Kick-off: 50 W motor and gear unit for the wrist

We are to develop a servo motor with gear reducer and holding brake for the last axis, the tool's roll, of six-axis arms that carry 6 kg. The buyer makes these arms and sells them through dealers, who also replace the unit on site. A technician must be able to swap it whole with hand tools, fit it only one way round, and set nothing inside it. Volume is 5,000 a year. It may cost 550 euros to make.

Performance at the flange
- 600°/s and ±350° of travel.
- 17 N m peak, and 5 N m continuously up to 300°/s.
- Payload centre 80 mm ahead of the tool face. A hard stop puts 350 N sideways there.
- Play of no more than 0.05 mm, 80 mm from the axis.
- Without power it holds 12 N m.

Fit
- Tool face to ISO 9409-1, 31.5 mm circle, seven M5 threads and one pin hole.
- The wrist is aluminium and may take the motor's heat. It has a flat face, a Ø66 H7 bore, 3 mm deep, through which the motor goes into a wider room, four M5 screws from behind on a 64 mm square, and a 4 mm dowel 37 mm from the axis.
- The tool face stands at most 50 mm ahead of the wrist face, and the motor reaches at most 90 mm behind it.
- At most 1.5 kg without cables.

Supply from the arm's cabinet
- 200 V class amplifier, 2.2 A peak.
- 24 V brake output, 0.25 A.
- A converter for a one-speed resolver.
- Two six-way plugs, one for power and one for signals.

Surroundings
- Packing halls at 5 to 40 °C, some of them for food: IP54, and lubricants of class H1.

**Design reasoning**

**What the motor has to give**

600°/s is 100 rpm at the flange. A reduction of about 100 would need 10,000 rpm from the motor. One of about 30 would need 17 / (31 × 0.7) = 0.78 N m at peak. At 51 to 1 the motor runs at 5,100 rpm and needs 0.48 N m, with the gear at 70% efficiency. After a cold start the grease drags by an estimated 1.7 N m more at the flange, so 5 N m there takes (5 + 1.7) / (51 × 0.7) = 0.19 N m. At 300°/s, which is 2,550 rpm, that is 50 W. The motor is laid out for 0.2 N m continuously and 0.6 N m at peak.

The hard stop loads the output bearing most. Its rollers lie 27.5 mm behind the tool face, so 350 N × 107.5 mm = 38 N m.

**A gear that fits in 50 mm**

A two-stage planetary gear with 3 arc minutes of play moves a point at 80 mm by 0.07 mm, which is too much. A strain wave gear meshes without play and reduces 51 to 1 in one stage.

Size 14 sets carry about 5 N m rated and 18 N m peak, which leaves nothing in hand. I take size 17, rated at 16 N m. Its flexspline has 100 teeth and is held still; the circular spline has 102 and drives the flange.

The hat type is open toward the motor. The motor's nose, with front bearing and shaft seal, therefore rises 13.5 mm past the wrist face into the gear. A closed cup would put that length in front of the nose. From the wrist face forward come 8 mm of plate and land, 2.5 of flexspline flange, 16 of bearing, 6.5 of spline and 10.5 of output flange: 43.5 mm.

**One bearing for the tool**

A crossed roller bearing between the gear's fixed and turning sides takes thrust, side load and tilt in one row. It bears 124 N m against 38. Two ball bearings spread far enough apart would use up the front length.

Twelve M3 screws clamp plate, flexspline and outer ring. At 1.4 N m each pulls 1.4 / (0.2 × 3 mm) = 2.3 kN. With friction of 0.15 on a 37 mm radius they hold about 155 N m against the 21 that the motor can give. Twenty M3 screws clamp flange, spline and inner ring.

**A motor that passes the bore**

A 60 mm motor frame measures up to 85 mm over its corners and won't pass Ø66. The 40 mm frame does, so the motor gains its torque from its winding. It has twelve teeth with 120 turns each and ten neodymium poles, in a stack Ø35 × 20. At 0.65 A it gives about 0.31 N m per ampere, so at 5,100 rpm the voltage between phases is 0.31 × 534 / √3 = 96 V at no load. At 2.2 A the winding's resistance adds 2.2 × 14.4 × √3 = 55 V cold. Hot copper and inductance take more, so whether the 200 V class allows full torque at that speed has yet to be worked out.

Four coils of 3.6 Ω lie in series in each phase: 3 × 0.65² × 14.4 = 18 W cold, and more when hot. Epoxy potting carries this heat to the aluminium housing, and the plate passes it to the wrist.

**Brake and resolver behind the rotor**

The spring-applied brake holds 0.32 N m on the fast shaft, which is 16.3 N m at the flange. A brake on the output would have to hold all of that itself. The chosen brake draws 0.25 A.

The size 08 resolver sits last, under a cap, where its zero can be trimmed by 5° each way. Its rotor and the magnets' core both sit on flats of the shaft that are milled in one holding, so the trim only has to take up small errors. A second sensor at the output would cost money and need more ways than the two plugs have. I leave it out.

**Five pilots in place of a coupling**

The gear's cam sits solidly on the motor shaft. A self-aligning coupling would forgive an offset but adds pieces and cost. Instead, five close pilots lead from the rear bearing to the circular spline: Ø36 between the motor housings, Ø30 from motor to plate, Ø60 from plate to flexspline, Ø63 from flexspline to bearing, and Ø46 from bearing to spline. The bores in our housings and plate are H6. The plate's Ø60 spigot, land and Ø30 bore are turned in one chucking.

**Processes that serve the price**

The gear comes as a component set, not as a finished gearhead, and the pieces we make take the place of its housing. At 5,000 a year both motor housings are die-cast in A380 and turned only on their seats. That asks for 0.5° of draft. The rotor core and brake hub are pressed from powder and sintered, because their flats, square and keyway then come without milling.

The plate is milled from 6061 and the output flange turned from 42CrMo4, since both carry close seats on two sides. Cap and outlets are moulded in flame-retardant PBT. Laminations are stamped from common 0.5 mm sheet. Gear, bearings, brake, resolver and seals are bought.

**Grease in, water out**

Five O-rings close the fixed joints round the gear, and a lip seal closes the gap between the bearing's rings. The output flange has no through bore, and its skirt ends 0.5 mm above the fixed ring to shield that seal. The motor has a gasket under its cap and one under each cable outlet.

**Leads that survive a pull**

No cable crosses the turning joint. Power and resolver cables leave at the back of the motor through rubber bushes. A ferrule crimped on each jacket bears on the outlet's wall, so a pull doesn't reach the cores. The earth core has more slack than the others and would part last. Its terminal sits on the bare brake housing.

**Building and swapping**

The stator is wound first, then bonded and potted in its housing. The released brake is joined to the hub in plain view, before the rear bearing goes on. Rotor and brake drop into the brake housing, and the stator housing closes over them. Then come front bearing, seal, resolver, cap and outlets, and the motor can be tested alone. Plate, flexspline, bearing, spline, cam and flange follow from the front.

On site the technician undoes four M5 screws and two plugs. The off-centre dowel allows one position only. The outlet's nozzle reaches 33.9 mm from the axis, so the motor goes in shifted by 1 to 2 mm, cables first.

**Check against the brief**

- 600°/s: to be tested. By ratio it takes 5,100 rpm, which the motor is to reach in short moves.
- ±350°: met; nothing in the joint limits it.
- 17 N m peak: to be tested. By calculation it is 0.6 × 51 × 0.7 = 21.4 with warm grease, and 21.4 − 1.7 = 19.7 after a cold start, if the drag is estimated rightly. A 16 mm stack would give 17.1 warm and only 15.4 cold at the same current. The 4 mm more add about 28 g, 2.5 W of copper heat and some cost.
- 5 N m continuous: 0.2 × 51 × 0.7 = 7.1 calculated when warm, to be tested. After a cold start grease drag leaves an estimated 7.1 − 1.7 = 5.4 N m, where a 16 mm stack would leave 4. Runs at 0.65 A must still show 5 N m at 5 °C, and at 40 °C that the coils stay within class F.
- 350 N at 80 mm: met. The bearing has a factor of 3.3, and with the force along a diagonal the most loaded wrist screw sees 350 × 123.5 / (64 × √2) = 480 N, against a proof load of 8.2 kN for an M5 of class 8.8.
- Play: to be tested.
- Holding 12 N m: met, 16.3.
- Tool face and wrist face: met, with seven M5 and a 5 mm pin hole on 31.5 mm; and a Ø66 h7 pilot 2.5 mm high, four M5 on 64 mm and a 4 mm dowel hole 37 mm from the axis.
- Lengths: met, 43.5 mm ahead and 84.5 behind.
- 1.5 kg: estimated at 1.36; to be weighed.
- Supply: met, 0.25 A for the brake; the estimated 2.2 A motor peak is to be tested, and its voltage at full speed worked out.
- IP54: to be tested, as the joint between the motor housings has a close spigot but no gasket. If it leaks, it needs an O-ring or sealant.
- H1 lubricants: met; the gear, the output bearing and the motor's ball bearings are all ordered with such grease.
- Swapping: not yet met, as the power cable leaves sideways and must bend sharply to pass the wrist's bore. With the motor shifted by 2 mm, this 6.5 mm cable has under 10 mm beside its nozzle to turn in, so the nozzle must first be turned rearward. The arm must also find its zero again, since nothing measures the output. The flange still lacks a mark for that, and the buyer must say how the controller will find zero.
- 550 euros: not costed, which must be done before release. Cast housings, sintered parts, the component gear, the solid cam and the single sensor serve it.

Weak spots remain. If every pilot lies at the end of its tolerance, the cam could sit an estimated 0.13 mm off centre. The run-in must find such units, which are then loosened and centred again. The gear maker's limit for a solid cam is still to be obtained; if it is below 0.13 mm, the pilots must be closer or the coupling must come back. The winding has no temperature sensor, because all twelve plug ways are taken, so the amplifier must limit the load. The continuous rating holds only when the unit is bolted to the wrist.

design.py (build123d, millimetres) builds the pieces and their assembly, and ends with product, the parts list, where each made piece names the folder of its shop programs. Its other words: bodies: what moves as one, the first standing still; joins: how the copies of a body hold; joints: a tree, each at 0 in the pose drawn; couples: gears, screws, belts and cables; cables: drawn only; order: each copy with the way it comes from, and how far; show: about six seconds of the product at work; stands: false if it is held, hung or bolted down; mounted: what a wall, door or bench holds; part_of: the larger machine; in_place: wound, tied or threaded where it sits; yearly: how many are made in a year; spec: the ratings, loads, sizes and flows of such a product; drives: what moves each axis; tools: tool points with their payload; unit: two parts of one bought reducer or screw; tolerances: datums, sizes and fits that matter, by piece. Part 1 of 3:

FILE: design.py
"""Wrist-axis motor and gear unit: a 50 W servo motor with brake and resolver under a size 17 strain wave gear."""

import math

from build123d import *


FIT = 0.03  # a pilot's clearance, off the shaft
GEAR_FIT = 0.01  # off the shaft of the five close pilots from rear bearing to circular spline, which centre the cam in the mesh
LEAD = 0.4  # lead-in chamfer of pilots and seats
DRAFT = 0.5  # of castings and cores
PITCH = {2: 0.4, 2.5: 0.45, 3: 0.5, 4: 0.7, 5: 0.8}
CLEAR = {2: 2.4, 2.5: 2.9, 3: 3.4, 4: 4.5}
CORD, GLAND_W, GLAND_H = 1, 1.5, 0.8  # O-ring cord and its groove

# Heights above the floor
CAP_H = 18.2
REAR_Z = 19  # underside of the brake housing
SEAM_Z = 54.5  # joint between the motor's housings
FACE_Z = 84.5  # motor face, underside of the plate
FLEX_Z = 92.5  # underside of the flexspline's flange
RING_Z = 95  # underside of the output bearing
SPLINE_Z = 111  # underside of the circular spline
FLANGE_Z = 117.5  # seat of the output flange
TOOL_Z = 128

# Output flange; the tool face is ISO 9409-1-31.5 with seven M5 and one pin hole
FLANGE_D, FLAT_D, FLAT_H = 83, 61, 5
RIM_H, SKIRT_H, RIM_BLEND = 7, 7, 1
SKIRT_BORE, SOCKET_H = 78, 3
RECESS_D, RECESS_H = 45, 0.6  # room over the wave generator
BOSS_D, BOSS_H, BOSS_FILLET = 40, TOOL_Z - FLANGE_Z, 0.8
TOOL_BORE = 20
TOOL_PCD, TOOL_HOLES, TOOL_THREAD, PIN_D = 31.5, 8, 5, 5
TOOL_BORE_H, TOOL_THREAD_H, PIN_H = 8.5, 6.5, 6.5
OUT_PCD, OUT_SCREWS = 54, 20
HEAD_BORE, HEAD_H = 6, 3.2  # counterbore of an M3 socket screw
OUT_ANGLE = -35

# Mounting plate
PLATE_W, PLATE_T, PLATE_BOW, PLATE_CORNER, PLATE_EDGE = 85, 7, 105, 4, 0.4
LAND_H = FLEX_Z - FACE_Z - PLATE_T
WRIST_PITCH, WRIST_THREAD = 64, 5
NOTCH_W, NOTCH_H, NOTCH_X, NOTCH_R = 6, 3, 39, 1.5
SPIGOT_H = 1.5
WRIST_PILOT, WRIST_PILOT_BORE, WRIST_PILOT_H = 66, 58, 2.5  # h7, centres the unit in the wrist
DOWEL_D, DOWEL_H, DOWEL_X = 4, 5, -37  # H7, for the wrist's dowel
GEAR_ORING, MOTOR_ORING = 64, 33

# Strain wave gear, hat type, size 17, on a crossed roller bearing
GEAR_D, FLEX_T, RING_H = 80, RING_Z - FLEX_Z, 15
FLEX_TEETH, SPLINE_TEETH = 100, 102
GEAR_PILOT, GEAR_PCD, GEAR_SCREWS, GEAR_PHASE = 60, 74, 12, 15
MESH_D, CUP_BORE, CUP_WALL, CUP_KNEE = 43.2, 41.8, 0.4, 1.5
SPLINE_W, SPLINE_LIP = FLANGE_Z - SPLINE_Z, 2
INNER_BORE, INNER_D, INNER_Z, RING_THREAD_H = 46, 59, 96, 6.7
ROLLER_PCD, ROLLER_Z, ROLLER_D, ROLLER_L, ROLLERS, RACE_V = 60, 100.5, 4.8, 4.4, 36, 3.55
OUTER_BORE, LIP_SEAL_D, LIP_SEAL_W = 61, 68, 5
STEP_D, STEP_BORE, STEP_H = 63, 60.5, 1.5  # the flexspline's rim, which centres the outer ring
FILLER_D, FILLER_ANGLE, FILLER_SUNK = 7, 240, 0.3  # the plug through which the rollers went in
RING_ORING, SPLINE_ORING = 66, 47
CAM_D, CAM_W, CAM_DISH, CAM_HUB_D, CAM_HUB_H, CAM_WEB = 30.3, 6.2, 22, 16, 10, 2
BALL_D, BALLS, RACE_T = 4, 23, 1.4
BALL_PCD = (CAM_D + CUP_BORE) / 2

# Motor frame, 40 square; its face has the standard 30 pilot and 46 hole circle
FRAME_W, FRAME_CORNER = 40, 1.5
FRAME_PCD, FLUTE_R = 46, 3.8
MOUNT_ANGLES, MOUNT_EDGE = (135, 315), 2.5  # flutes of the two screws into the plate
TIE_ANGLES, TIE_EDGE = (45, 225), 1.2  # flutes of the two screws that join the housings
EAR_H, RIB_STEP, ROUND_D = 6, 2, 39
TIE_WASHER = (3.1, 6.2, 0.8)  # DIN 127 B
LUG_H, MOUNT_THREAD_H, TIE_THREAD_H = 4.5, 6.6, 6.5
CORNER_CORE_D, CORNER_CORE_H = 4.5, 13
PILOT_D, PILOT_H, NOSE_D, NOSE_Z = 30, 3, 27, 98
REGISTER_D, REGISTER_H = 36, 2
POCKET_D, POCKET_Z, POCKET_DRAFT, POCKET_FILLET = 33.8, 81, 2, 0.8  # room for the coil ends
ROOF_Z, ROOF_CONE = 82, (22.5, 29)  # its roof rises with the coils and stays 1.6 clear of them
BARREL_D, FLOOR_Z, BRAKE_SEAT_D, BRAKE_SEAT_H = 34, 25, 33.05, 2  # room for the brake, and its pilot
PAD_Y = 19.6  # flat back under the power outlet
FLOOR_PCD, BRAKE_ANGLES, RESOLVER_ANGLES = 28.4, (30, 150, 270), (60, 240)
WIRE_HOLE_D, PHASE_Z, BRAKE_LEAD_Z = 5.5, 45.6, 36.5  # the leads' ways through the back
WIRE_BUSH_BORE, WIRE_BUSH_L, WIRE_BUSH_LAY = 4, 2.5, 1.8
EARTH_AT, EARTH_ANGLE = (-5.7, 45.2), 30  # x and z on the back, and the way its tag points
BACK_HOLE_H, POWER_HOLE_H = 6, 7  # how far from the back its holes have broken through

# Rotor bearings and seal
FRONT_BEARING, FRONT_Z, FRONT_SHOULDER = (8, 19, 6), 82.5, 16  # 698
REAR_BEARING, REAR_BEARING_Z = (5, 16, 5), 21  # 625
WAVE_WASHER = (12.8, 15.6, 0.2, 0.9)  # bore, outside, sheet, working height
BEARING_PRESS = 0.005  # the shaft's seats are k5
BORE_CLIP, SHAFT_CLIP = (19.6, 1, 1.1), (7.6, 0.8, 0.9)  # snap ring SB 19 and DIN 471: groove, ring, slot
SEAL_D, SEAL_W, SEAL_Z = 22, 7, 90.5
CLIP_Z = FRONT_Z + FRONT_BEARING[2]

# Stator: 12 coils, needle-wound in pairs over paper liners and two formers, wedged, and potted in the housing
TEETH, TOOTH_ANGLE = 12, 30
SHEET, SHEETS, STACK_Z = 0.5, 40, 57
STACK_H = SHEET * SHEETS
STATOR_D, YOKE_BORE, STATOR_BORE, BOND = 35, 31.2, 18.2, 0.05
TAB_W, TAB_H, TAB_ANGLE, TAB_PLAY = 2.4, 1, 60, 0.3  # keys the stack to its housing
TOOTH_W, TOOTH_ROOT, SLOT_MOUTH, PUNCH_R, LINER_T = 2.3, 10, 1.5, 0.25, 0.18
FORMER_D, FORMER_T, FORMER_H, CHEEK = 33, 1.2, 3.4, (0.8, 3.4, 2.4)  # outside, spokes, rim, and the cheek on each shoe
STANDOFF_W, STANDOFF_H = 2, 0.8  # on the rim: they carry the ring board
COIL_X, COIL_BUILD, WIRE_D = (10.4, 14.9), (0.9, 2.1), 0.2  # both ends along the tooth; 1 mm stays free for the needle
TERMINAL_W, TERMINAL_L, TERMINAL_PCD, TERMINAL_SEAT = 0.4, 4.4, 31.4, (0.5, 2)  # square pins; only their corners bite into their round seats
BOARD_D, BOARD_BORE, BOARD_T, TERMINAL_HOLE = 33.2, 19.6, 1, 0.7
LEAD_PCD, LEAD_HOLE, LEAD_ANGLES = 22.4, 1.2, (75, 90, 105)
RESIN_COVER = 1.2  # of the potting, over the board's joints
VOLTS, PEAK_AMPS, COIL_OHMS = 200, 2.2, 3.6
BOARD_Z = STACK_Z - FORMER_H - STANDOFF_H - BOARD_T
BARREL = (TOOTH_W + 2 * LINER_T + BOND, STACK_H + 2 * FORMER_T)

# Rotor: 10 magnets on the flats of a core, on a shaft with the standard 8 x 25 end
# The shaft's two flats lie in line under a north pole, and so tie the resolver's zero to the magnets
POLES, CORE_W, CORE_BORE, CORE_EDGE = 10, 13.4, 9, 0.3
KNURL_D, KNURL_L = 9.08, 6  # the straight knurl that holds the core
CORE_FLAT, TAIL_FLAT, TAIL_FLAT_Z = 4, 1.5, 18  # from the axis, and where the tail's flat ends
MAGNET_W, MAGNET_D, BANDAGE_T = 4.2, 17.36, 0.15
SHAFT_Z, SHAFT_END_Z, END_THREAD_H = 3.5, FACE_Z + 25, 7
TAIL_SEAT_D, TAIL_THREAD_L, HUB_SEAT_D, NECK_D, COLLAR_D = 4, 5, 7, CORE_BORE - FIT, 11
TAIL_Z = REAR_BEARING_Z + 0.3  # the tail ends inside the rear bearing, so that the resolver's rotor bears on its inner ring
KEY_W, KEY_L, KEY_DEPTH, CAM_KEY_Z, BRAKE_KEY_Z = 2, 8, 1.2, 104.5, 41.5  # DIN 6885
HUB_W, HUB_D, HUB_Z, HUB_H, HUB_EDGE = 11, 13, 37, 9.5, 0.3
HUB_NOSE, HUB_PLAY = 1.6, 0.15  # the cone that leads the square into the disc, and its play there

# Brake and resolver
BRAKE_D, BRAKE_BORE, BRAKE_BODY_H, BRAKE_GAP, BRAKE_SLEEVE, BRAKE_RIVET = 33, 13.6, 13.5, 0.15, 4.2, 3.7
ARMATURE_T, DISC_T, DISC_D, BRAKE_PLATE_T = 2, 2, 23.4, 1.5
BRAKE_COIL, BRAKE_SPRING = (17, 24, 9), (3, 0.45, 8)  # bore, outside, depth; outside, wire, pocket
SPRING_ANGLES = (0, 60, 120, 180, 240, 300)
CHANNEL_W, CHANNEL_Y, CHANNEL_NOTCH_H = 3.6, 13.5, 3.2  # the leads' channel down the whole brake, and their way into it
ARMATURE_Z = FLOOR_Z + BRAKE_BODY_H + BRAKE_GAP
BRAKE_TOP_Z = ARMATURE_Z + ARMATURE_T + DISC_T + BRAKE_PLATE_T
RESOLVER_D, RESOLVER_H, RESOLVER_BORE, RESOLVER_PILOT = 20, 14, 10.6, 12.5  # size 08
RESOLVER_LUG, RESOLVER_SLOT = (33.8, 8, 1.5), 2.2  # the slots trim its zero by 5 degrees each way
RESOLVER_ROTOR_Z, RESOLVER_SLEEVE, RESOLVER_PLAY = 7.5, 7, 0.02
SOCKET_Y, SOCKET_Z, SOCKET_WALL, SOCKET_DEPTH = 17, 7.6, 0.8, 4  # the resolver's socket, behind the cap's window
RESOLVER_PLUG_SIZE, RESOLVER_PLUG_PITCH = (4.8, 3.6, 6.8), 1.25

# The shaft's steps from its rear end: diameter, and the height above the floor at which it ends
SHAFT_STEPS = [(TAIL_SEAT_D, TAIL_Z), (REAR_BEARING[0] + BEARING_PRESS, REAR_BEARING_Z + REAR_BEARING[2]), (HUB_SEAT_D - FIT, HUB_Z + HUB_H),
               (NECK_D, STACK_Z + STACK_H - KNURL_L), (KNURL_D, STACK_Z + STACK_H), (COLLAR_D, FRONT_Z),
               (FRONT_BEARING[0] + BEARING_PRESS, CLIP_Z), (FRONT_BEARING[0] - 0.01, SHAFT_END_Z)]
FLATS = [(TAIL_FLAT, SHAFT_Z, TAIL_FLAT_Z), (CORE_FLAT, HUB_Z + HUB_H, STACK_Z + STACK_H)]  # from the axis, and both ends

# Resolver cap and its gasket
CAP_D, CAP_EDGE, CAP_FLANGE_W, CAP_FLANGE_H, CAP_RIB_W, CAP_CORNER, CAP_BLEND = 38.8, 0.8, 39.4, 3, 24.3, 2, 3
CAP_WALL, CAP_DRAFT = 1.6, 0.75
CAP_BACK = FRAME_W / 2  # it keeps the signal outlet clear of the housing
GASKET_T, GASKET_INSETS = 1, (0.3, 1.8)  # the cap's pegs stop it at a squeeze of 20%
CAP_PITCH, WELL_D, WELL_H, COLUMN_D, PEG_D, PEG_H = 30, 5, 16, 7.4, 4.8, 1
CAP_WINDOW = (8.6, 4.6)  # passes the resolver's plug over the whole trim
STUD_D, STUD_H, STUD_HOLE, STUD_HOLE_H = 4.3, 4.3, 1.75, 5.4  # two bosses that locate the signal outlet and take its screws

# Cable outlets; y counts from the face that each stands on
OUTLET_WALL, OUTLET_FLANGE_T, OUTLET_DRAFT, BUSH_SQUEEZE = 1.2, 1.6, 1, 0.25
RECESS_PLAY, POWER_RECESS = 0.1, 0.8 * GASKET_T  # each outlet's gasket lies in a recess; this one is squeezed by 20%
SPONGE_T, SIGNAL_RECESS = 1.5, 1  # between two mouldings lies closed-cell sponge, squeezed by a third
SIGNAL_W, SIGNAL_Y, SIGNAL_Z, SIGNAL_SLOPE, OUTLET_EDGE = 23.2, 7.8, (3, 12.8), 30, 0.5
SIGNAL_TOP_Z, GUSSET_T, GUSSET, GUSSET_R = 23.6, 1.2, (5.4, 8), 14
SIGNAL_SCREWS, SIGNAL_CELL_W = ((-8.2, 9.2), (8.2, 9.2)), 4.6
SIGNAL_OPENING, SIGNAL_WEB = (0, CAP_WINDOW[0], 5, 13.15), 1.5  # middle, width, bottom and top of its room
SIGNAL_NOZZLE_Z, SIGNAL_BUSH = 17.5, (6, 3.5)
POWER_X, POWER_W, POWER_Y, POWER_Z, POWER_ROUND = -1.4, 17.2, 11.2, (29.5, 49.2), 8
POWER_FLANGE, POWER_FLANGE_T = ((-11.6, 24.4), (8.7, 24.4), (11, 54.4), (-11.6, 54.4)), POWER_RECESS + OUTLET_FLANGE_T
POWER_SCREWS = ((-8.3, 26.8), (6, 26.8), (8.3, 52.2), (-8.3, 52.2))
POWER_OPENING, POWER_WEB = (POWER_X, POWER_W - 2 * OUTLET_WALL, POWER_Z[0] + OUTLET_WALL, POWER_Z[1] - OUTLET_WALL), 1.7
POWER_NOZZLE_X, POWER_CABLE_Z, POWER_BUSH = -14.5, 37.5, (8.5, 4)  # the nozzle ends short of the motor screw's axis
POWER_FERRULE, SIGNAL_FERRULE = (7.8, 2.5, 5.9), (5.4, 2, 4.5)  # crimped on each jacket behind the wall: outside, length, depth from the mouth
SIGNAL_MOUTH = Plane((0, SIGNAL_Y / 2, SIGNAL_NOZZLE_Z), x_dir=(1, 0, 0), z_dir=(0, 0, 1))
POWER_MOUTH = Plane((POWER_NOZZLE_X, POWER_Y / 2, POWER_CABLE_Z), x_dir=(0, 0, 1), z_dir=(-1, 0, 0))
TAG_T, TAG_BARREL, EARTH_WASHER = 0.4, (2.3, 3.2, 6.2), (2.6, 5.1, 0.6)  # earth tag, its barrel's size and ends, and its DIN 127 B washer

# Cables, plugs and label
POWER_D, SIGNAL_D, CORE_WIRE_D, PAIR_WIRE_D = 6.5, 4.5, 1.5, 0.9
CORE_CIRCLE, PAIR_CIRCLE, CORE_BEND, PAIR_BEND = 3.8, 2.1, 4.6, 2.75  # the cores' lay in their jackets, and their least bend
# In the power outlet, each core's seat in the jacket, how far it runs straight, and the corner of its slack
PHASE_LOOPS = [(60, 7.1, (-1.7, 26.8, 38.4)), (300, 4.6, (-3.8, 23.9, 38.7)), (0, 5.4, (-3.7, 25.4, 39.9))]
EARTH_LOOP, BRAKE_SEATS = (120, 6, (2.4, 28.5, 34.5)), (240, 180)  # the earth has 10 mm of slack, the others 1 to 5
POWER_WAY = [(-32.2, 26.6, 30.2), (-41, 24.6, 14.7), (-47.8, 15.3, 5.2), (-57.9, 1.8, 3.4), (-62.4, -15, 4.2), (-63, -32, 3.6), (-58.2, -48.2, 3.4)]
SIGNAL_WAY = [(-0.5, 26.5, 26.3), (-10.2, 41.3, 36.1), (-28.7, 40.8, 38.1), (-39.3, 26.5, 36.2), (-47.5, 12.7, 36.5), (-54.2, -0.2, 43.3), (-60.5, -13.4, 50),
              (-63.6, -28.3, 55), (-64.7, -44.1, 57.7), (-62.7, -60.1, 58.1), (-58.2, -75.6, 54.7)]
POWER_SLEEVE = Plane((-47.6, -61.7, 4.6), z_dir=(0.75, -0.65, 0.12), x_dir=(0.65, 0.75, 0))
SIGNAL_SLEEVE = Plane((-53.3, -89.1, 48.3), z_dir=(0.51, -0.7, -0.5), x_dir=(0.7, 0.51, 0))
POWER_SLEEVE_SIZE, SIGNAL_SLEEVE_SIZE = (8, 19, 6.8, 30.5), (5.4, 15, 4.7, 30)  # bulge and its length, mouth, whole length
POWER_PLUG = Plane((-11.7, -69.3, 7), z_dir=(0.25, 0.79, 0.56), x_dir=(0.74, 0.21, -0.63))
SIGNAL_PLUG = Plane((-21.3, -108.1, 14.5), z_dir=(0.77, 0.06, -0.64), x_dir=(0.63, 0.19, 0.75))
POWER_PLUG_SIZE, POWER_PLUG_PITCH = (9.7, 7.4, 17), 3
SIGNAL_PLUG_SIZE, SIGNAL_PLUG_PITCH = (8.3, 8.3, 17), 2.5
# Each loose core: its seat in the sleeve, its cavity in the plug, and its slack at the sleeve, in the middle and at the plug
POWER_TAILS = [(90, 5, 12, (-13, -78.1, 6.9), 5.5), (150, 0, 13.4, (-10.2, -74.2, -2.4), 6), (210, 3, 16, (-9.8, -78.9, -0.6), 9),
               (270, 2, 10.3, (-7.9, -81.7, -1.4), 9.2), (330, 1, 9.8, (-11.3, -78.8, -5.2), 5), (30, 4, 5.5, (-12.2, -81.5, 14.6), 8.2)]
SIGNAL_TAILS = [(90, 2, 6.4, (-26.4, -117.2, 18.2), 6.7), (30, 5, 6, (-23.9, -114.9, 17.3), 6.3), (330, 4, 7.3, (-28.5, -114.3, 18.2), 6.6),
                (150, 3, 6.4, (-27.5, -117.1, 18.7), 7), (210, 1, 8, (-28.5, -117, 14.7), 7), (270, 0, 6.3, (-30.4, -116.8, 16.1), 5.8)]
LABEL_SIZE, LABEL_AT, LABEL_TILT, FILM_T = (15, 40, 2), (2.5, 46.5), 4, 0.1
TAG_SIZE = (5, 4.6, 0.3)

UP = (Align.CENTER, Align.CENTER, Align.MIN)
DOWN = (Align.CENTER, Align.CENTER, Align.MAX)


def polar(d, angle):
    return d / 2 * math.cos(math.radians(angle)), d / 2 * math.sin(math.radians(angle))


def spots(d, angles, z=0):
    return [(*polar(d, a), z) for a in angles]


def steps(count, first=0):
    return [first + k * 360 / count for k in range(count)]


def lift(z, angle=0):
    return Location((0, 0, z), (0, 0, angle))


def lean(depth, angle=DRAFT):
    return depth * math.tan(math.radians(angle))


def half_section(*points):
    """The (radius, z) outline of a round piece."""
    with BuildSketch(Plane.XZ) as section:
        with BuildLine():
            Polyline(*points, close=True)
        make_face()
    return section.sketch


def rims(part, d, z):
    """The circular edges of diameter d at height z."""
    return [e for e in part.edges().filter_by(GeomType.CIRCLE) if abs(e.radius - d / 2) < 0.005 and abs(e.arc_center.Z - z) < 0.005]


def corners_near(sketch, points, within):
    return [v for v in sketch.vertices() if any(math.dist((v.X, v.Y), p) < within for p in points)]


def tube(bore, outside, height):
    """A plain ring that stands on z = 0."""
    with BuildPart() as ring:
        Cylinder(outside / 2, height, align=UP)
        Hole(bore / 2)
    return ring.part


def gland(oring, z):
    """The face groove of an O-ring of that bore, from z upward."""
    return Pos(0, 0, z) * tube(oring + CORD - GLAND_W, oring + CORD + GLAND_W, GLAND_H)


def drill_depth(thread, depth):
    return depth + 1.6 * PITCH[thread]


def tapped(thread, depth):
    """A blind thread with its core hole, from z = 0 downward."""
    with BuildPart() as hole:
        Cylinder(thread / 2, depth, align=DOWN)
        Cylinder((thread - PITCH[thread]) / 2, drill_depth(thread, depth), align=DOWN)
    return hole.part


# ---------------------------------------------------------------- gear head


def make_output_flange():
    with BuildPart() as flange:
        revolve(half_section(
            (0, RECESS_H), (RECESS_D / 2, RECESS_H), (RECESS_D / 2, 0), (GEAR_PILOT / 2, 0), (GEAR_PILOT / 2, -SOCKET_H),
            (SKIRT_BORE / 2, -SOCKET_H), (SKIRT_BORE / 2, -SKIRT_H), (FLANGE_D / 2, -SKIRT_H), (FLANGE_D / 2, RIM_H - SKIRT_H),
            (FLAT_D / 2, FLAT_H), (BOSS_D / 2, FLAT_H), (BOSS_D / 2, BOSS_H), (TOOL_BORE / 2, BOSS_H),
            (TOOL_BORE / 2, BOSS_H - TOOL_BORE_H), (0, BOSS_H - TOOL_BORE_H)), axis=Axis.Z)
        fillet(rims(flange, BOSS_D, FLAT_H), BOSS_FILLET)
        fillet(rims(flange, FLANGE_D, RIM_H - SKIRT_H), RIM_BLEND)
        chamfer(rims(flange, BOSS_D, BOSS_H) + rims(flange, TOOL_BORE, BOSS_H) + rims(flange, GEAR_PILOT, -SOCKET_H)
                + rims(flange, FLANGE_D, -SKIRT_H) + rims(flange, SKIRT_BORE, -SKIRT_H), LEAD)
        with Locations(*spots(OUT_PCD, steps(OUT_SCREWS), FLAT_H)):
            CounterBoreHole(CLEAR[3] / 2, HEAD_BORE / 2, HEAD_H)
        pin, *threads = spots(TOOL_PCD, steps(TOOL_HOLES), BOSS_H)
        with Locations(*threads):
            add(tapped(TOOL_THREAD, TOOL_THREAD_H), mode=Mode.SUBTRACT)
        with Locations(pin):
            Cylinder(PIN_D / 2, PIN_H, align=DOWN, mode=Mode.SUBTRACT)
    return flange.part


def plate_outline():
    with BuildSketch() as outline:
        Rectangle(2 * PLATE_W, 2 * PLATE_W)
        for angle in steps(4):
            with Locations(Rot(0, 0, angle) * Pos(PLATE_BOW - PLATE_W / 2, 0)):
                Circle(PLATE_BOW, mode=Mode.INTERSECT)
        fillet(outline.vertices(), PLATE_CORNER)
    return outline.sketch


def make_mounting_plate():
    land = PLATE_T + LAND_H
    top, spigot, pilot = land + SPIGOT_H, GEAR_PILOT - GEAR_FIT, WRIST_PILOT - FIT
    with BuildPart() as plate:
        extrude(plate_outline(), PLATE_T)
        chamfer(plate.edges().filter_by(Axis.Z, reverse=True), PLATE_EDGE)
        Cylinder(GEAR_D / 2 + LAND_H, land, align=UP)
        with Locations((0, 0, land)):
            Torus(GEAR_D / 2 + LAND_H, LAND_H, mode=Mode.SUBTRACT)  # the land's blend
        Cylinder(spigot / 2, top, align=UP)
        add(Pos(0, 0, -WRIST_PILOT_H) * tube(WRIST_PILOT_BORE, pilot, WRIST_PILOT_H))
        Hole(PILOT_D / 2)
        chamfer(rims(plate, spigot, top) + rims(plate, PILOT_D, 0) + rims(plate, pilot, -WRIST_PILOT_H), LEAD)
        with Locations((DOWEL_X, 0)):
            Cylinder(DOWEL_D / 2, DOWEL_H, align=UP, mode=Mode.SUBTRACT)
            Cone(DOWEL_D / 2 + LEAD, DOWEL_D / 2, LEAD, align=UP, mode=Mode.SUBTRACT)
        add([gland(GEAR_ORING, land - GLAND_H), gland(MOTOR_ORING, 0)], mode=Mode.SUBTRACT)
        with GridLocations(WRIST_PITCH, WRIST_PITCH, 2, 2):
            Hole(WRIST_THREAD / 2)
        with Locations(*[Location(p, (180, 0, 0)) for p in spots(FRAME_PCD, MOUNT_ANGLES)]):
            add(tapped(4, MOUNT_THREAD_H), mode=Mode.SUBTRACT)  # blind: the grease room lies above
        with Locations(*[Location(p, (180, 0, 0)) for p in spots(GEAR_PCD, steps(GEAR_SCREWS, GEAR_PHASE))]):
            CounterBoreHole(CLEAR[3] / 2, HEAD_BORE / 2, HEAD_H)
        with BuildSketch(Plane.XY.offset(PLATE_T - NOTCH_H)):
            with Locations((NOTCH_X, 0)):
                RectangleRounded(2 * NOTCH_W, NOTCH_W, NOTCH_R, align=(Align.MIN, Align.CENTER))
        extrude(amount=PLATE_T, mode=Mode.SUBTRACT)
    return plate.part


def make_flexspline():
    band, top, cup = SPLINE_Z - FLEX_Z, FLANGE_Z - FLEX_Z - 0.2, CUP_BORE / 2
    with BuildPart() as hat:
        with BuildSketch(Plane.XZ) as section:  # the oval and the 100 teeth are drawn as a round band
            with BuildLine():
                Polyline((GEAR_PILOT / 2, 0), (GEAR_D / 2, 0), (GEAR_D / 2, FLEX_T), (cup + CUP_WALL, FLEX_T), (cup + CUP_WALL, band - 1),
                         (MESH_D / 2 - 0.05, band), (MESH_D / 2 - 0.05, top), (cup, top), (cup, FLEX_T - CUP_WALL),
                         (GEAR_PILOT / 2, FLEX_T - CUP_WALL), close=True)
            make_face()
        revolve(axis=Axis.Z)
        fillet(rims(hat, CUP_BORE, FLEX_T - CUP_WALL), CUP_KNEE)
        fillet(rims(hat, CUP_BORE + 2 * CUP_WALL, FLEX_T), CUP_KNEE - CUP_WALL)
        add(Pos(0, 0, FLEX_T) * tube(STEP_BORE, STEP_D - GEAR_FIT, STEP_H))
        chamfer(rims(hat, STEP_D - GEAR_FIT, FLEX_T + STEP_H), 0.3)
        chamfer(rims(hat, GEAR_D, FLEX_T) + rims(hat, GEAR_PILOT, 0), 0.2)
        with Locations(*spots(GEAR_PCD, steps(GEAR_SCREWS, GEAR_PHASE))):
            Hole(CLEAR[3] / 2)
    return hat.part


def make_circular_spline():
    outside, lip = GEAR_PILOT - FIT, INNER_BORE - GEAR_FIT
    with BuildPart() as ring:
        Cylinder(outside / 2, SPLINE_W, align=UP)
        Cylinder(lip / 2, SPLINE_LIP, align=DOWN)
        Hole(MESH_D / 2)  # the 102 teeth are drawn as a smooth bore
        chamfer(rims(ring, outside, 0) + rims(ring, outside, SPLINE_W) + rims(ring, lip, -SPLINE_LIP), LEAD)
        add([gland(SPLINE_ORING, 0), gland(SPLINE_ORING, SPLINE_W - GLAND_H)], mode=Mode.SUBTRACT)
        with PolarLocations(OUT_PCD / 2, OUT_SCREWS):
            Hole(CLEAR[3] / 2)
    return ring.part


def roller_track(z):
    r = ROLLER_PCD / 2
    return half_section((r - RACE_V, z), (r, z - RACE_V), (r + RACE_V, z), (r, z + RACE_V))


def filler_way(play=0):
    """From the axis outward through the outer ring, at the rollers' height."""
    with BuildPart() as way:
        with Locations(lift(ROLLER_Z - RING_Z, FILLER_ANGLE) * Rot(0, 90, 0)):
            Cylinder((FILLER_D - play) / 2, GEAR_D / 2 - (FILLER_SUNK if play else 0), align=UP)
        if play:
            chamfer(way.edges().filter_by(GeomType.CIRCLE), 0.3)
    return way.part


def make_output_outer_ring():
    with BuildPart() as ring:
        add(tube(OUTER_BORE, GEAR_D, RING_H))
        with Locations((0, 0, RING_H)):
            Cylinder(LIP_SEAL_D / 2, LIP_SEAL_W, align=DOWN, mode=Mode.SUBTRACT)
        Cylinder(STEP_D / 2, STEP_H + 0.2, align=UP, mode=Mode.SUBTRACT)
        chamfer(rims(ring, GEAR_D, RING_H) + rims(ring, LIP_SEAL_D, RING_H), LEAD)
        chamfer(rims(ring, GEAR_D, 0) + rims(ring, STEP_D, 0), 0.2)
        revolve(roller_track(ROLLER_Z - RING_Z), axis=Axis.Z, mode=Mode.SUBTRACT)
        add([gland(RING_ORING, 0), filler_way()], mode=Mode.SUBTRACT)
        with Locations(*spots(GEAR_PCD, steps(GEAR_SCREWS, GEAR_PHASE))):
            Hole(3 / 2, RING_THREAD_H)  # M3
    return ring.part


def make_filler_plug():
    """Ground with the ring, whose race it completes; its taper pin is left out"""
    with BuildPart() as plug:
        add(filler_way(GEAR_FIT))
        Cylinder(OUTER_BORE / 2, RING_H, align=UP, mode=Mode.SUBTRACT)
        revolve(roller_track(ROLLER_Z - RING_Z), axis=Axis.Z, mode=Mode.SUBTRACT)
    return plug.part


def make_output_inner_ring():
    height = SPLINE_Z - INNER_Z
    with BuildPart() as ring:
        add(tube(INNER_BORE, INNER_D, height))
        chamfer(rims(ring, INNER_D, height) + rims(ring, INNER_BORE, 0), LEAD)
        revolve(roller_track(ROLLER_Z - INNER_Z), axis=Axis.Z, mode=Mode.SUBTRACT)
        with Locations(*spots(OUT_PCD, steps(OUT_SCREWS), height)):
            Hole(3 / 2, RING_THREAD_H)  # M3
    return ring.part


def make_output_rollers():
    with BuildPart() as row:
        add(tube(ROLLER_PCD - 0.8, ROLLER_PCD + 0.8, 0.8).moved(Pos(0, 0, -0.4)))  # the spacers between the rollers
        for k, angle in enumerate(steps(ROLLERS)):
            with Locations(Rot(0, 0, angle) * Pos(ROLLER_PCD / 2, 0, 0) * Rot(0, 45 if k % 2 else -45, 0)):
                Cylinder(ROLLER_D / 2, ROLLER_L)
    return row.part


def make_wave_generator():
    """Its origin is the shaft's end, which bears on the web."""
    seat, hub = SPLINE_Z - SHAFT_END_Z, CAM_HUB_D / 2
    with BuildPart() as cam:  # the cam's oval of a few tenths is drawn round
        revolve(half_section((0, -CAM_HUB_H), (hub, -CAM_HUB_H), (hub, -1), (CAM_D / 2 + 0.6, seat - 0.8), (CAM_D / 2 + 0.6, seat), (CAM_D / 2, seat),
                             (CAM_D / 2, seat + CAM_W), (CAM_DISH / 2, seat + CAM_W), (CAM_DISH / 2, CAM_WEB), (0, CAM_WEB)), axis=Axis.Z)
        Cylinder(FRONT_BEARING[0] / 2, CAM_HUB_H, align=DOWN, mode=Mode.SUBTRACT)
        chamfer(rims(cam, FRONT_BEARING[0], -CAM_HUB_H) + rims(cam, CAM_HUB_D, -CAM_HUB_H), LEAD)
        Hole(CLEAR[3] / 2)
        Box(FRONT_BEARING[0] / 2 + 1, KEY_W, CAM_HUB_H, align=(Align.MIN, Align.CENTER, Align.MAX), mode=Mode.SUBTRACT)
    return cam.part


def make_wave_bearing():
    with BuildPart() as race:
        add(tube(CAM_D, CAM_D + 2 * RACE_T, CAM_W))
        with Locations((0, 0, CAM_W / 2)):
            with PolarLocations(BALL_PCD / 2, BALLS):
                Sphere(BALL_D / 2)
            add(tube(BALL_PCD - 1.4, BALL_PCD + 1.4, 1.6).moved(Pos(0, 0, -2.8)))  # cage
    return race.part


def make_wave_outer_race():
    with BuildPart() as race:
        add(tube(CUP_BORE - 2 * RACE_T, CUP_BORE - 2 * FIT, CAM_W))
        with Locations((0, 0, CAM_W / 2)):
            Torus(BALL_PCD / 2, BALL_D / 2 + 0.05, mode=Mode.SUBTRACT)
    return race.part


def make_lip_seal(shaft, outside, width):
    """The air side lies on z = 0."""
    r, room = shaft / 2, (outside - shaft) / 2
    case = [(0.93, 0), (1, 0.1), (1, 0.9), (0.93, 1), (0.76, 1), (0.72, 0.95), (0.72, 0.28)]
    lip = [(0.3, 0.28), (0.25, 0.42), (0.3, 0.56), (0.3, 0.76), (0.36, 0.8), (0.36, 0.88), (0.3, 0.95), (0.23, 0.95), (0, 0.72), (0.205, 0.28), (0.22, 0)]
    with BuildPart() as seal:
        revolve(half_section(*[(r + a * room, b * width) for a, b in case], *[(r + a * width, b * width) for a, b in lip]), axis=Axis.Z)
        with Locations((0, 0, 0.66 * width)):
            Torus(r + 0.34 * width, 0.07 * width)  # garter spring
    return seal.part


def make_oring(bore):
    with BuildPart() as ring:
        Torus((bore + CORD) / 2, CORD / 2)
    return ring.part


# ---------------------------------------------------------------- motor housings


def frame_outline(z, mount_flutes, tie_flutes):
    """The motor's section at height z; it narrows toward the rear by the draft."""
    grow = lean(z - SEAM_Z)
    half, flute = FRAME_W / 2 + grow, FLUTE_R - grow
    with BuildSketch() as outline:
        RectangleRounded(2 * half, 2 * half, FRAME_CORNER + grow)
        for angles, edge in [(MOUNT_ANGLES, MOUNT_EDGE)] * mount_flutes + [(TIE_ANGLES, TIE_EDGE)] * tie_flutes:
            for x, y, _ in spots(FRAME_PCD, angles):
                sx, sy = math.copysign(1, x), math.copysign(1, y)
                with Locations((x + sx * flute, y + sy * flute)):
                    RectangleRounded(4 * flute, 4 * flute, flute, mode=Mode.SUBTRACT)
                fillet(corners_near(outline, [(sx * half, y - sy * flute), (x - sx * flute, sy * half)], 0.01), edge + grow)
    return outline.sketch


def frame_length(top, bottom, mount_flutes, tie_flutes, origin):
    with BuildPart() as length:
        with BuildSketch(Plane.XY.offset(top - origin)):
            add(frame_outline(top, mount_flutes, tie_flutes))
        extrude(amount=bottom - top, taper=DRAFT)
    return length.part


def stator_housing_skin(stock=0):
    """The outside as cast, with stock on both ends; z = 0 is the joint to the brake housing."""
    with BuildPart() as skin:
        add(frame_length(FACE_Z + stock, FACE_Z - LUG_H, False, False, SEAM_Z))
        add(frame_length(FACE_Z - LUG_H, SEAM_Z - stock, True, False, SEAM_Z))
        with BuildSketch(Plane.XY.offset(FACE_Z + stock - SEAM_Z)):
            with Locations(*spots(FRAME_PCD, TIE_ANGLES)):
                Circle(CORNER_CORE_D / 2 + lean(stock, 2))
        extrude(amount=-CORNER_CORE_H - stock, taper=2, mode=Mode.SUBTRACT)
    return skin.part


def coil_pocket():
    """The cast room for the upper coil ends."""
    low, boss, high = STACK_Z + STACK_H - 1 - SEAM_Z, POCKET_Z - SEAM_Z, ROOF_Z - SEAM_Z
    top = POCKET_D / 2 - lean(high - low, POCKET_DRAFT)
    with BuildPart() as pocket:
        revolve(half_section((0, low), (POCKET_D / 2, low), (top, high), (ROOF_CONE[1] / 2, high), (ROOF_CONE[0] / 2, boss), (0, boss)), axis=Axis.Z)
        fillet(rims(pocket, 2 * top, high), POCKET_FILLET)
    return pocket.part


def tab_way():
    """The cast keyway for the stack's tab; it widens toward the joint."""
    top = STACK_Z + STACK_H + 0.5 - SEAM_Z
    with BuildPart() as way:
        with BuildSketch(lift(top, TAB_ANGLE)):
            with Locations((STATOR_D / 2, 0)):
                RectangleRounded(2 * (TAB_H + 0.5), TAB_W + TAB_PLAY, 0.5)
        extrude(amount=-top - 1, taper=-1)
    return way.part


def make_stator_housing():
    face, nose, pilot = FACE_Z - SEAM_Z, NOSE_Z - SEAM_Z, PILOT_D - GEAR_FIT
    with BuildPart() as housing:
        add(stator_housing_skin())
        with Locations((0, 0, face)):
            Cylinder(pilot / 2, PILOT_H, align=UP)
            Cylinder(NOSE_D / 2, nose - face, align=UP)
        add(coil_pocket(), mode=Mode.SUBTRACT)
        Cylinder(STATOR_D / 2, STACK_Z + STACK_H - SEAM_Z, align=UP, mode=Mode.SUBTRACT)
        Cylinder(REGISTER_D / 2, REGISTER_H + 0.3, align=UP, mode=Mode.SUBTRACT)
        Hole(FRONT_SHOULDER / 2)
        with Locations((0, 0, nose)):
            Hole(FRONT_BEARING[1] / 2, NOSE_Z - FRONT_Z)
            Hole(SEAL_D / 2, NOSE_Z - SEAL_Z)
        with Locations((0, 0, CLIP_Z - SEAM_Z)):
            Cylinder(BORE_CLIP[0] / 2, BORE_CLIP[2], align=UP, mode=Mode.SUBTRACT)
        chamfer(rims(housing, pilot, face + PILOT_H) + rims(housing, NOSE_D, nose) + rims(housing, SEAL_D, nose), LEAD)
        chamfer(rims(housing, REGISTER_D, 0) + rims(housing, STATOR_D, REGISTER_H + 0.3) + rims(housing, FRONT_BEARING[1], SEAL_Z - SEAM_Z), 0.3)
        add(tab_way(), mode=Mode.SUBTRACT)
        with Locations(*spots(FRAME_PCD, MOUNT_ANGLES, face)):
            Hole(CLEAR[4] / 2, LUG_H)
        with Locations(*[Location(p, (180, 0, 0)) for p in spots(FRAME_PCD, TIE_ANGLES)]):
            add(tapped(3, TIE_THREAD_H), mode=Mode.SUBTRACT)
    return housing.part


def brake_housing_skin(stock=0):
    """The outside as cast, with stock on both ends; z = 0 is the cap's gasket face."""
    with BuildPart() as skin:
        add(frame_length(SEAM_Z + stock, SEAM_Z - EAR_H, True, False, REAR_Z))
        add(frame_length(SEAM_Z - EAR_H, REAR_Z - stock, True, True, REAR_Z))
        with BuildPart(mode=Mode.SUBTRACT):  # the front rib stops short of the round end
            with Locations((0, -FRAME_W / 2, RIB_STEP)):
                Box(28, 12.4, 2 * RIB_STEP, align=DOWN)
            with Locations((0, 0, RIB_STEP)):
                Cone(ROUND_D / 2 - lean(2 * RIB_STEP, 1), ROUND_D / 2, 2 * RIB_STEP, align=DOWN, mode=Mode.SUBTRACT)
    return skin.part


def on_back(x, z, y=PAD_Y):
    """A place on the motor's back whose z axis points outward."""
    return Location(Plane((x, y, z), x_dir=(1, 0, 0), z_dir=(0, 1, 0)))


def make_brake_housing():
    seam, floor, spigot = SEAM_Z - REAR_Z, FLOOR_Z - REAR_Z, REGISTER_D - GEAR_FIT
    seat = REAR_BEARING_Z - WAVE_WASHER[3] - REAR_Z
    with BuildPart() as housing:
        add(brake_housing_skin())
        with Locations((0, PAD_Y, 0)):
            Box(FRAME_W + 2, 2, 2 * FRAME_W, align=(Align.CENTER, Align.MIN, Align.CENTER), mode=Mode.SUBTRACT)
        Cylinder(spigot / 2, seam + REGISTER_H, align=UP)
        revolve(half_section((0, floor), (BRAKE_SEAT_D / 2, floor), (BRAKE_SEAT_D / 2, floor + BRAKE_SEAT_H), (BARREL_D / 2, floor + BRAKE_SEAT_H + 1),
                             (BARREL_D / 2, seam + REGISTER_H), (0, seam + REGISTER_H)), axis=Axis.Z, mode=Mode.SUBTRACT)
        with Locations((0, 0, floor)):
            Hole(REAR_BEARING[1] / 2, floor - seat)
        Hole(RESOLVER_PILOT / 2)
        chamfer(rims(housing, spigot, seam + REGISTER_H) + rims(housing, BARREL_D, seam + REGISTER_H) + rims(housing, REAR_BEARING[1], floor), 0.3)
        with Locations(*spots(FRAME_PCD, TIE_ANGLES, seam)):
            Hole(CLEAR[3] / 2, EAR_H)
        with Locations(*spots(FLOOR_PCD, BRAKE_ANGLES + RESOLVER_ANGLES)):
            Hole(2.5 / 2, floor)  # M2.5
        with GridLocations(CAP_PITCH, 0, 2, 1):
            Hole(2.5 / 2, floor)  # M2.5
            Hole(WELL_D / 2, PEG_H)
        with Locations(*[on_back(0, z - REAR_Z) for z in (PHASE_Z, BRAKE_LEAD_Z)]):
            Hole(WIRE_HOLE_D / 2, BACK_HOLE_H)
        with Locations(on_back(EARTH_AT[0], EARTH_AT[1] - REAR_Z)):
            Hole(2.5 / 2, BACK_HOLE_H)  # M2.5
        with Locations(*[on_back(x, z - REAR_Z) for x, z in POWER_SCREWS]):
            Hole(2 / 2, POWER_HOLE_H)  # M2
    return housing.part


def cap_outline(inset=0, flange=False, back=PAD_Y):
    """The cap's section: a circle with a square back, and at the rim two flats that follow the housing's ribs."""
    r = CAP_D / 2 - inset
    with BuildSketch() as outline:
        with Locations(Rot(0, 0, 90)):
            Circle(r)
        RectangleRounded(CAP_RIB_W - 2 * inset, back - inset, max(CAP_CORNER - inset, 0.9), align=(Align.CENTER, Align.MIN))
        if flange:
            RectangleRounded(CAP_FLANGE_W, CAP_RIB_W, CAP_CORNER)
        fillet([v for v in outline.vertices() if abs(math.hypot(v.X, v.Y) - r) < 0.001], CAP_BLEND + inset)
    return outline.sketch


def cap_outside():
    body_h = CAP_H - CAP_FLANGE_H
    with BuildPart() as outside:
        with BuildSketch(Plane.XY.offset(body_h)):
            add(cap_outline(lean(CAP_FLANGE_H, CAP_DRAFT), back=CAP_BACK + 0.4))
        extrude(amount=-body_h, taper=CAP_DRAFT)
        fillet(outside.edges().group_by(Axis.Z)[0], CAP_EDGE)
        with BuildSketch(Plane.XY.offset(CAP_H)):
            add(cap_outline(flange=True, back=CAP_BACK + 0.4))
        extrude(amount=-CAP_FLANGE_H, taper=CAP_DRAFT)
        split(bisect_by=Plane.XZ.offset(-CAP_BACK))
    return outside.part


def cap_room():
    """The cap's inside, less the two screw columns."""
    with BuildPart() as room:
        with BuildSketch(Plane.XY.offset(CAP_H)):
            add(cap_outline(CAP_WALL))
        extrude(amount=CAP_WALL - CAP_H, taper=CAP_DRAFT)
        fillet(room.edges().group_by(Axis.Z)[0], 0.5)
        with GridLocations(CAP_PITCH, 0, 2, 1):
            Cone(COLUMN_D / 2 + lean(CAP_H, CAP_DRAFT), COLUMN_D / 2, CAP_H, align=UP, mode=Mode.SUBTRACT)
    return room.part


def gasket_outline(opening, web=0):
    """The outline round an outlet's opening, for a plane on the back at z = 0."""
    x, width, low, high = opening
    with BuildSketch() as outline:
        with Locations((x, -(low + high) / 2)):
            RectangleRounded(width + 2 * web, high - low + 2 * web, 1 + web)
    return outline.sketch


def cap_openings():
    """In the cap's back: the window, the recess of the outlet's gasket, and the holes of its screws."""
    with BuildPart() as openings:
        with BuildSketch(on_back(0, 0, CAP_BACK)):
            add(gasket_outline(SIGNAL_OPENING, SIGNAL_WEB + RECESS_PLAY))
        extrude(amount=-SIGNAL_RECESS, taper=OUTLET_DRAFT)
        with BuildSketch(on_back(0, SOCKET_Z, CAP_BACK)):
            RectangleRounded(*CAP_WINDOW, 0.5)
        extrude(amount=-2 * CAP_WALL, taper=OUTLET_DRAFT)
        with Locations(*[on_back(x, z, CAP_BACK + STUD_H) for x, z in SIGNAL_SCREWS]):
            Cone(STUD_HOLE / 2 - lean(STUD_HOLE_H), STUD_HOLE / 2, STUD_HOLE_H, align=DOWN)
    return openings.part


def make_resolver_cap():
    peg = REAR_Z + PEG_H - CAP_H
    with BuildPart() as cap:
        add(cap_outside())
        add(cap_room(), mode=Mode.SUBTRACT)
        with GridLocations(CAP_PITCH, 0, 2, 1):
            with Locations((0, 0, CAP_H)):
                Cone(PEG_D / 2, PEG_D / 2 - lean(peg, 2), peg, align=UP)
            Cone(WELL_D / 2 + lean(WELL_H, CAP_DRAFT), WELL_D / 2, WELL_H, align=UP, mode=Mode.SUBTRACT)
            Hole(CLEAR[2.5] / 2)
        with Locations(*[on_back(x, z, CAP_BACK) for x, z in SIGNAL_SCREWS]):
            Cone(STUD_D / 2, STUD_D / 2 - lean(STUD_H, OUTLET_DRAFT), STUD_H, align=UP)
        add(cap_openings(), mode=Mode.SUBTRACT)
    return cap.part


def make_cap_gasket():
    with BuildPart() as gasket:
        with BuildSketch():
            add(cap_outline(GASKET_INSETS[0]))
            add(cap_outline(GASKET_INSETS[1]), mode=Mode.SUBTRACT)
        extrude(amount=GASKET_T)
    return gasket.part


# ---------------------------------------------------------------- cable outlets


def outlet_block(x, width, low, high, depth):
    """A drafted block that stands on the flat back; y is its depth."""
    with BuildPart() as block:
        with BuildSketch(on_back(x, (low + high) / 2, 0)):
            RectangleRounded(width, high - low, 1)
        extrude(amount=depth, taper=OUTLET_DRAFT)
    return block.part


def crown(block):
    """The edges round a block's faces that look away from the back."""
    faces = [face for face in block.faces() if face.normal_at().Y > 0.1]
    return [edge for face in faces for edge in face.edges() if sum(edge in other.edges() for other in faces) == 1]


def signal_slope(inset=0):
    return Plane(Pos(0, 1, SIGNAL_Z[0] + 0.3) * Rot(SIGNAL_SLOPE, 0, 0)).offset(inset)


def nozzle(plane, width, length):
    """A round-topped boss on the flat back, along the plane's z; the plane's y points outward."""
    height = plane.origin.Y
    with BuildPart() as boss:
        with BuildSketch(plane):
            Circle(width / 2)
            Trapezoid(width + 2 * lean(height, OUTLET_DRAFT), height, 90 - OUTLET_DRAFT, align=(Align.CENTER, Align.MAX))
        extrude(amount=-length)
    return boss.part


def bush_bore(plane, bush, cable, ferrule):
    """The seat of a cable's bush, its way in along the flange, and the way on through the wall."""
    d, length = bush
    with BuildPart() as bore:
        with Locations(plane.offset(-length)):
            Cone(d / 2 - lean(length), d / 2 + lean(2 * length), 3 * length, align=UP)
            Cylinder(cable / 2 + 0.1, ferrule[2] + 0.3 - length, align=DOWN)
    return bore.part


def signal_bore():
    return bush_bore(SIGNAL_MOUTH, SIGNAL_BUSH, SIGNAL_D, SIGNAL_FERRULE)


def power_bore():
    return bush_bore(POWER_MOUTH, POWER_BUSH, POWER_D, POWER_FERRULE)

def signal_room():
    """The chamber of the cores, the ferrule's pocket above it, and a cell on each side for a boss of the cap."""
    _, width, low, high = SIGNAL_OPENING
    roof = SIGNAL_Z[1] - OUTLET_WALL
    with BuildPart() as room:
        add(nozzle(SIGNAL_MOUTH, SIGNAL_FERRULE[0] + 0.4, SIGNAL_NOZZLE_Z - roof + SIGNAL_FERRULE[1]))
        add(outlet_block(*SIGNAL_OPENING, SIGNAL_Y), mode=Mode.INTERSECT)
        add(outlet_block(0, width, low, roof, SIGNAL_Y - OUTLET_WALL))
        add([outlet_block(x, SIGNAL_CELL_W, low, roof, STUD_H) for x, _ in SIGNAL_SCREWS])
        split(bisect_by=signal_slope(OUTLET_WALL))
    return room.part


def make_signal_outlet():
    """It is screwed to the cap alone; its tongue rises along the housing and backs the nozzle."""
    low, high = SIGNAL_Z
    roof, floor = high - 1, STUD_H + OUTLET_FLANGE_T
    with BuildPart() as outlet:
        add(outlet_block(0, SIGNAL_W, low, high, SIGNAL_Y))
        split(bisect_by=signal_slope())
        fillet(crown(outlet), OUTLET_EDGE)
        with BuildSketch(on_back(0, roof - 2, 0)):
            RectangleRounded(SIGNAL_W - 0.1, SIGNAL_TOP_Z - roof + 2, 1, align=(Align.CENTER, Align.MAX))
        extrude(amount=OUTLET_FLANGE_T, taper=OUTLET_DRAFT)
        add(nozzle(SIGNAL_MOUTH, SIGNAL_Y - 0.1, SIGNAL_NOZZLE_Z - roof))
        toe, top = (OUTLET_FLANGE_T + GUSSET[0], high - 0.3), (OUTLET_FLANGE_T - 0.1, high + GUSSET[1])
        with BuildSketch(*[Plane.YZ.offset(side * (SIGNAL_W / 2 - 0.9)) for side in (-1, 1)]):
            with BuildLine():
                Polyline(top, (top[0], toe[1]), toe)
                RadiusArc(toe, top, GUSSET_R)
            make_face()
        extrude(amount=GUSSET_T / 2, both=True)
        with BuildSketch(*[on_back(x, high - OUTLET_WALL - 0.1, floor) for x, _ in SIGNAL_SCREWS]):  # the screws' heads lie sunk
            RectangleRounded(SIGNAL_CELL_W - 0.2, high, 1, align=(Align.CENTER, Align.MIN))
        extrude(amount=SIGNAL_Y, taper=-OUTLET_DRAFT, mode=Mode.SUBTRACT)
        add([signal_room(), signal_bore()], mode=Mode.SUBTRACT)
        with Locations(*[on_back(x, z, 0) for x, z in SIGNAL_SCREWS]):
            Hole(CLEAR[2] / 2)
    return outlet.part


def power_box(inset=0):
    low, high, depth = POWER_Z[0] + inset, POWER_Z[1] - inset, POWER_Y - inset
    with BuildPart() as box:
        add(outlet_block(POWER_X, POWER_W - 2 * inset, low, high, depth))
        with BuildSketch(Plane.YZ) as side:
            with Locations((0, low + 0.3)):
                Rectangle(depth + 0.02, high - low, align=Align.MIN)
            fillet(corners_near(side.sketch_local, [(depth, low)], 1), POWER_ROUND - inset)
        extrude(amount=POWER_W, both=True, mode=Mode.INTERSECT)
        fillet(crown(box), OUTLET_EDGE)
    return box.part


def power_room():
    """The chamber of the cores, and the gasket's recess round it."""
    with BuildPart() as room:
        add(power_box(OUTLET_WALL))
        with BuildSketch(on_back(0, 0, 0)):
            add(gasket_outline(POWER_OPENING, POWER_WEB + RECESS_PLAY))
        extrude(amount=POWER_RECESS, taper=OUTLET_DRAFT)
    return room.part


def make_power_outlet():
    with BuildPart() as outlet:
        add(power_box())
        with BuildSketch(on_back(0, 0, 0)) as flange:
            Polygon(*[(x, -z) for x, z in reversed(POWER_FLANGE)], align=None)
            fillet(flange.vertices(), 2)
        extrude(amount=POWER_FLANGE_T, taper=OUTLET_DRAFT)
        add(nozzle(POWER_MOUTH, POWER_Y - 0.3, POWER_FERRULE[2] - 0.4))
        add([power_room(), power_bore()], mode=Mode.SUBTRACT)
        with Locations(*[on_back(x, z, 0) for x, z in POWER_SCREWS]):
            Hole(CLEAR[2] / 2)
    return outlet.part


def outlet_gasket(opening, web, thickness):
    with BuildPart() as gasket:
        with BuildSketch():
            add(gasket_outline(opening, web))
            add(gasket_outline(opening), mode=Mode.SUBTRACT)
        extrude(amount=thickness)
    return gasket.part


def make_power_gasket():
    return outlet_gasket(POWER_OPENING, POWER_WEB, GASKET_T)


def make_signal_gasket():
    return outlet_gasket(SIGNAL_OPENING, SIGNAL_WEB, SPONGE_T)


def make_bush(cable, seat, length):
    with BuildPart() as bush:
        Cylinder(seat / 2 + BUSH_SQUEEZE, length, align=DOWN)
        Hole(cable / 2)
    return bush.part


def make_ferrule(cable, size):
    """It bites into the jacket, and bears on the outlet's wall at z = 0."""
    outside, length, _ = size
    with BuildPart() as ferrule:
        Cylinder(outside / 2, length, align=DOWN)
        Hole(cable / 2 - 0.15)
        chamfer(rims(ferrule, cable - 0.3, 0) + rims(ferrule, cable - 0.3, -length), 0.15)
    return ferrule.part


# ---------------------------------------------------------------- stator and rotor


def slot_room(inset=0):
    """One slot about the x axis: between two parallel-sided teeth, behind their shoes."""
    with BuildSketch() as room:
        Circle(YOKE_BORE / 2 - inset)
        for side, edge in ((1, Align.MAX), (-1, Align.MIN)):
            with Locations(Rot(0, 0, side * 180 / TEETH) * Pos(0, -side * (TOOTH_W / 2 + inset))):
                Rectangle(STATOR_D, STATOR_D, align=(Align.MIN, edge), mode=Mode.INTERSECT)
        RegularPolygon(TOOTH_ROOT + inset, TEETH, major_radius=False, mode=Mode.SUBTRACT)
    return room.sketch


def slot_mouth():
    with BuildSketch() as mouth:
        with Locations((TOOTH_ROOT, 0)):
            Rectangle(2 * SLOT_MOUTH, SLOT_MOUTH)
    return mouth.sketch


def slot_outline():
    with BuildSketch() as slot:
        add([slot_room(), slot_mouth()])
        fillet(slot.vertices(), PUNCH_R)
    return slot.sketch


def stator_outline():
    with BuildSketch() as outline:
        Circle((STATOR_D - BOND) / 2)
        Rectangle(STATOR_D / 2 + TAB_H, TAB_W, rotation=TAB_ANGLE - TOOTH_ANGLE, align=(Align.MIN, Align.CENTER))
        fillet(corners_near(outline, [polar(STATOR_D, TAB_ANGLE - TOOTH_ANGLE)], TAB_W), PUNCH_R)
    return outline.sketch


def make_stator_lamination():
    with BuildPart() as lamination:
        with BuildSketch():
            add(stator_outline())
            Circle(STATOR_BORE / 2, mode=Mode.SUBTRACT)
            with PolarLocations(0, TEETH, 180 / TEETH):
                add(slot_outline(), mode=Mode.SUBTRACT)
        extrude(amount=SHEET)
    return lamination.part


def make_slot_liner():
    """It reaches through both formers."""
    with BuildPart() as liner:
        with BuildSketch() as fold:
            add(slot_room())
            fillet(fold.vertices(), PUNCH_R)
            add([slot_room(LINER_T), slot_mouth()], mode=Mode.SUBTRACT)
        extrude(amount=BARREL[1])
    return liner.part


def make_slot_wedge():
    """A creased strip that laps both lips of the liner and shuts the slot's mouth."""
    with BuildPart() as wedge:
        with BuildSketch():
            add(slot_room(LINER_T))
            RegularPolygon(TOOTH_ROOT + 2 * LINER_T, TEETH, major_radius=False, mode=Mode.INTERSECT)
        extrude(amount=BARREL[1])
    return wedge.part


def make_coil_former():
    """A rim with stand-offs, and over each tooth a spoke between a cheek and a terminal's post; z = 0 lies on the stack."""
    inner, outer, top = YOKE_BORE / 2, FORMER_D / 2, FORMER_H + STANDOFF_H
    with BuildPart() as former:
        revolve(half_section((inner, 0), (outer, 0), (outer - lean(top), top), (inner + lean(top), top)), axis=Axis.Z)
        with BuildSketch(Plane.XY.offset(FORMER_H)):
            Circle(FORMER_D)
            with PolarLocations((inner + outer) / 2, TEETH, 180 / TEETH):
                Rectangle(STANDOFF_W, STANDOFF_W, mode=Mode.SUBTRACT)
        extrude(amount=top, mode=Mode.SUBTRACT)
        with BuildPart(mode=Mode.PRIVATE) as spoke:
            Box((inner + outer) / 2 - TOOTH_ROOT, TOOTH_W, FORMER_T, align=(Align.MIN, Align.CENTER, Align.MIN))
            fillet(spoke.edges().filter_by(Axis.X).group_by(Axis.Z)[-1], 0.4)
            Box(*CHEEK, align=(Align.MAX, Align.CENTER, Align.MIN))
            with Locations((COIL_X[1] + BOND - TOOTH_ROOT, 0)):
                Box(1, TOOTH_W, FORMER_H, align=(Align.MIN, Align.CENTER, Align.MIN))
        with PolarLocations(TOOTH_ROOT, TEETH):
            add(spoke.part)
        with Locations(*spots(TERMINAL_PCD, steps(TEETH), FORMER_H)):
            Hole(TERMINAL_SEAT[0] / 2, TERMINAL_SEAT[1])
    return former.part


def make_terminal():
    """It hangs from the floor of its hole in the lower former."""
    with BuildPart() as pin:
        Box(TERMINAL_W, TERMINAL_W, TERMINAL_L, align=DOWN)
        chamfer(pin.edges().filter_by(Axis.Z, reverse=True), 0.1)
    return pin.part


def winding():
    """The body of 120 turns, with the tooth along x that they go round."""
    with BuildPart() as turns:
        for x, build in zip(COIL_X, COIL_BUILD):
            with BuildSketch(Plane.YZ.offset(x)):
                RectangleRounded(BARREL[0] + 2 * build, BARREL[1] + 2 * build, build)
        loft(ruled=True)
    return turns.part


def make_coil():
    """Two neighbouring coils of one wire, wound right and left; each end is wrapped three times round its terminal."""
    post, run = -STACK_H / 2 - FORMER_H, COIL_X[1] - 2 * WIRE_D
    with BuildPart(mode=Mode.PRIVATE) as one:
        add(winding())
        Box(STATOR_D, *BARREL, mode=Mode.SUBTRACT)
        with Locations((run, 0, post - 2 * WIRE_D)):
            Cylinder(WIRE_D / 2, 5 * WIRE_D, align=UP)
        with Locations(Location((run - WIRE_D / 4, 0, post - 1.25 * WIRE_D), (0, 90, 0))):
            Cylinder(0.45 * WIRE_D, TERMINAL_PCD / 2 - run, align=UP)
        with Locations((TERMINAL_PCD / 2, 0, post)):
            Cylinder(TERMINAL_W / 2 + 1.25 * WIRE_D, 3 * WIRE_D, align=DOWN)
            Box(TERMINAL_W, TERMINAL_W, TERMINAL_L, mode=Mode.SUBTRACT)
    with BuildPart() as pair:
        with Locations(Rot(0, 0, 0), Rot(0, 0, 360 / TEETH)):
            add(one.part)
        with Locations(lift(-BARREL[1] / 2 - WIRE_D, 180 / TEETH) * Pos(sum(COIL_X) / 2, 0) * Rot(90, 0, 0)):
            Cylinder(WIRE_D / 2, 2)  # from the first coil across the slot to the second
    return pair.part


def make_ring_board():
    with BuildPart() as board:
        add(tube(BOARD_BORE, BOARD_D, BOARD_T))
        with Locations(*spots(TERMINAL_PCD, steps(TEETH, TOOTH_ANGLE))):
            Hole(TERMINAL_HOLE / 2)
        with Locations(*spots(LEAD_PCD, LEAD_ANGLES)):
            Hole(LEAD_HOLE / 2)
    return board.part
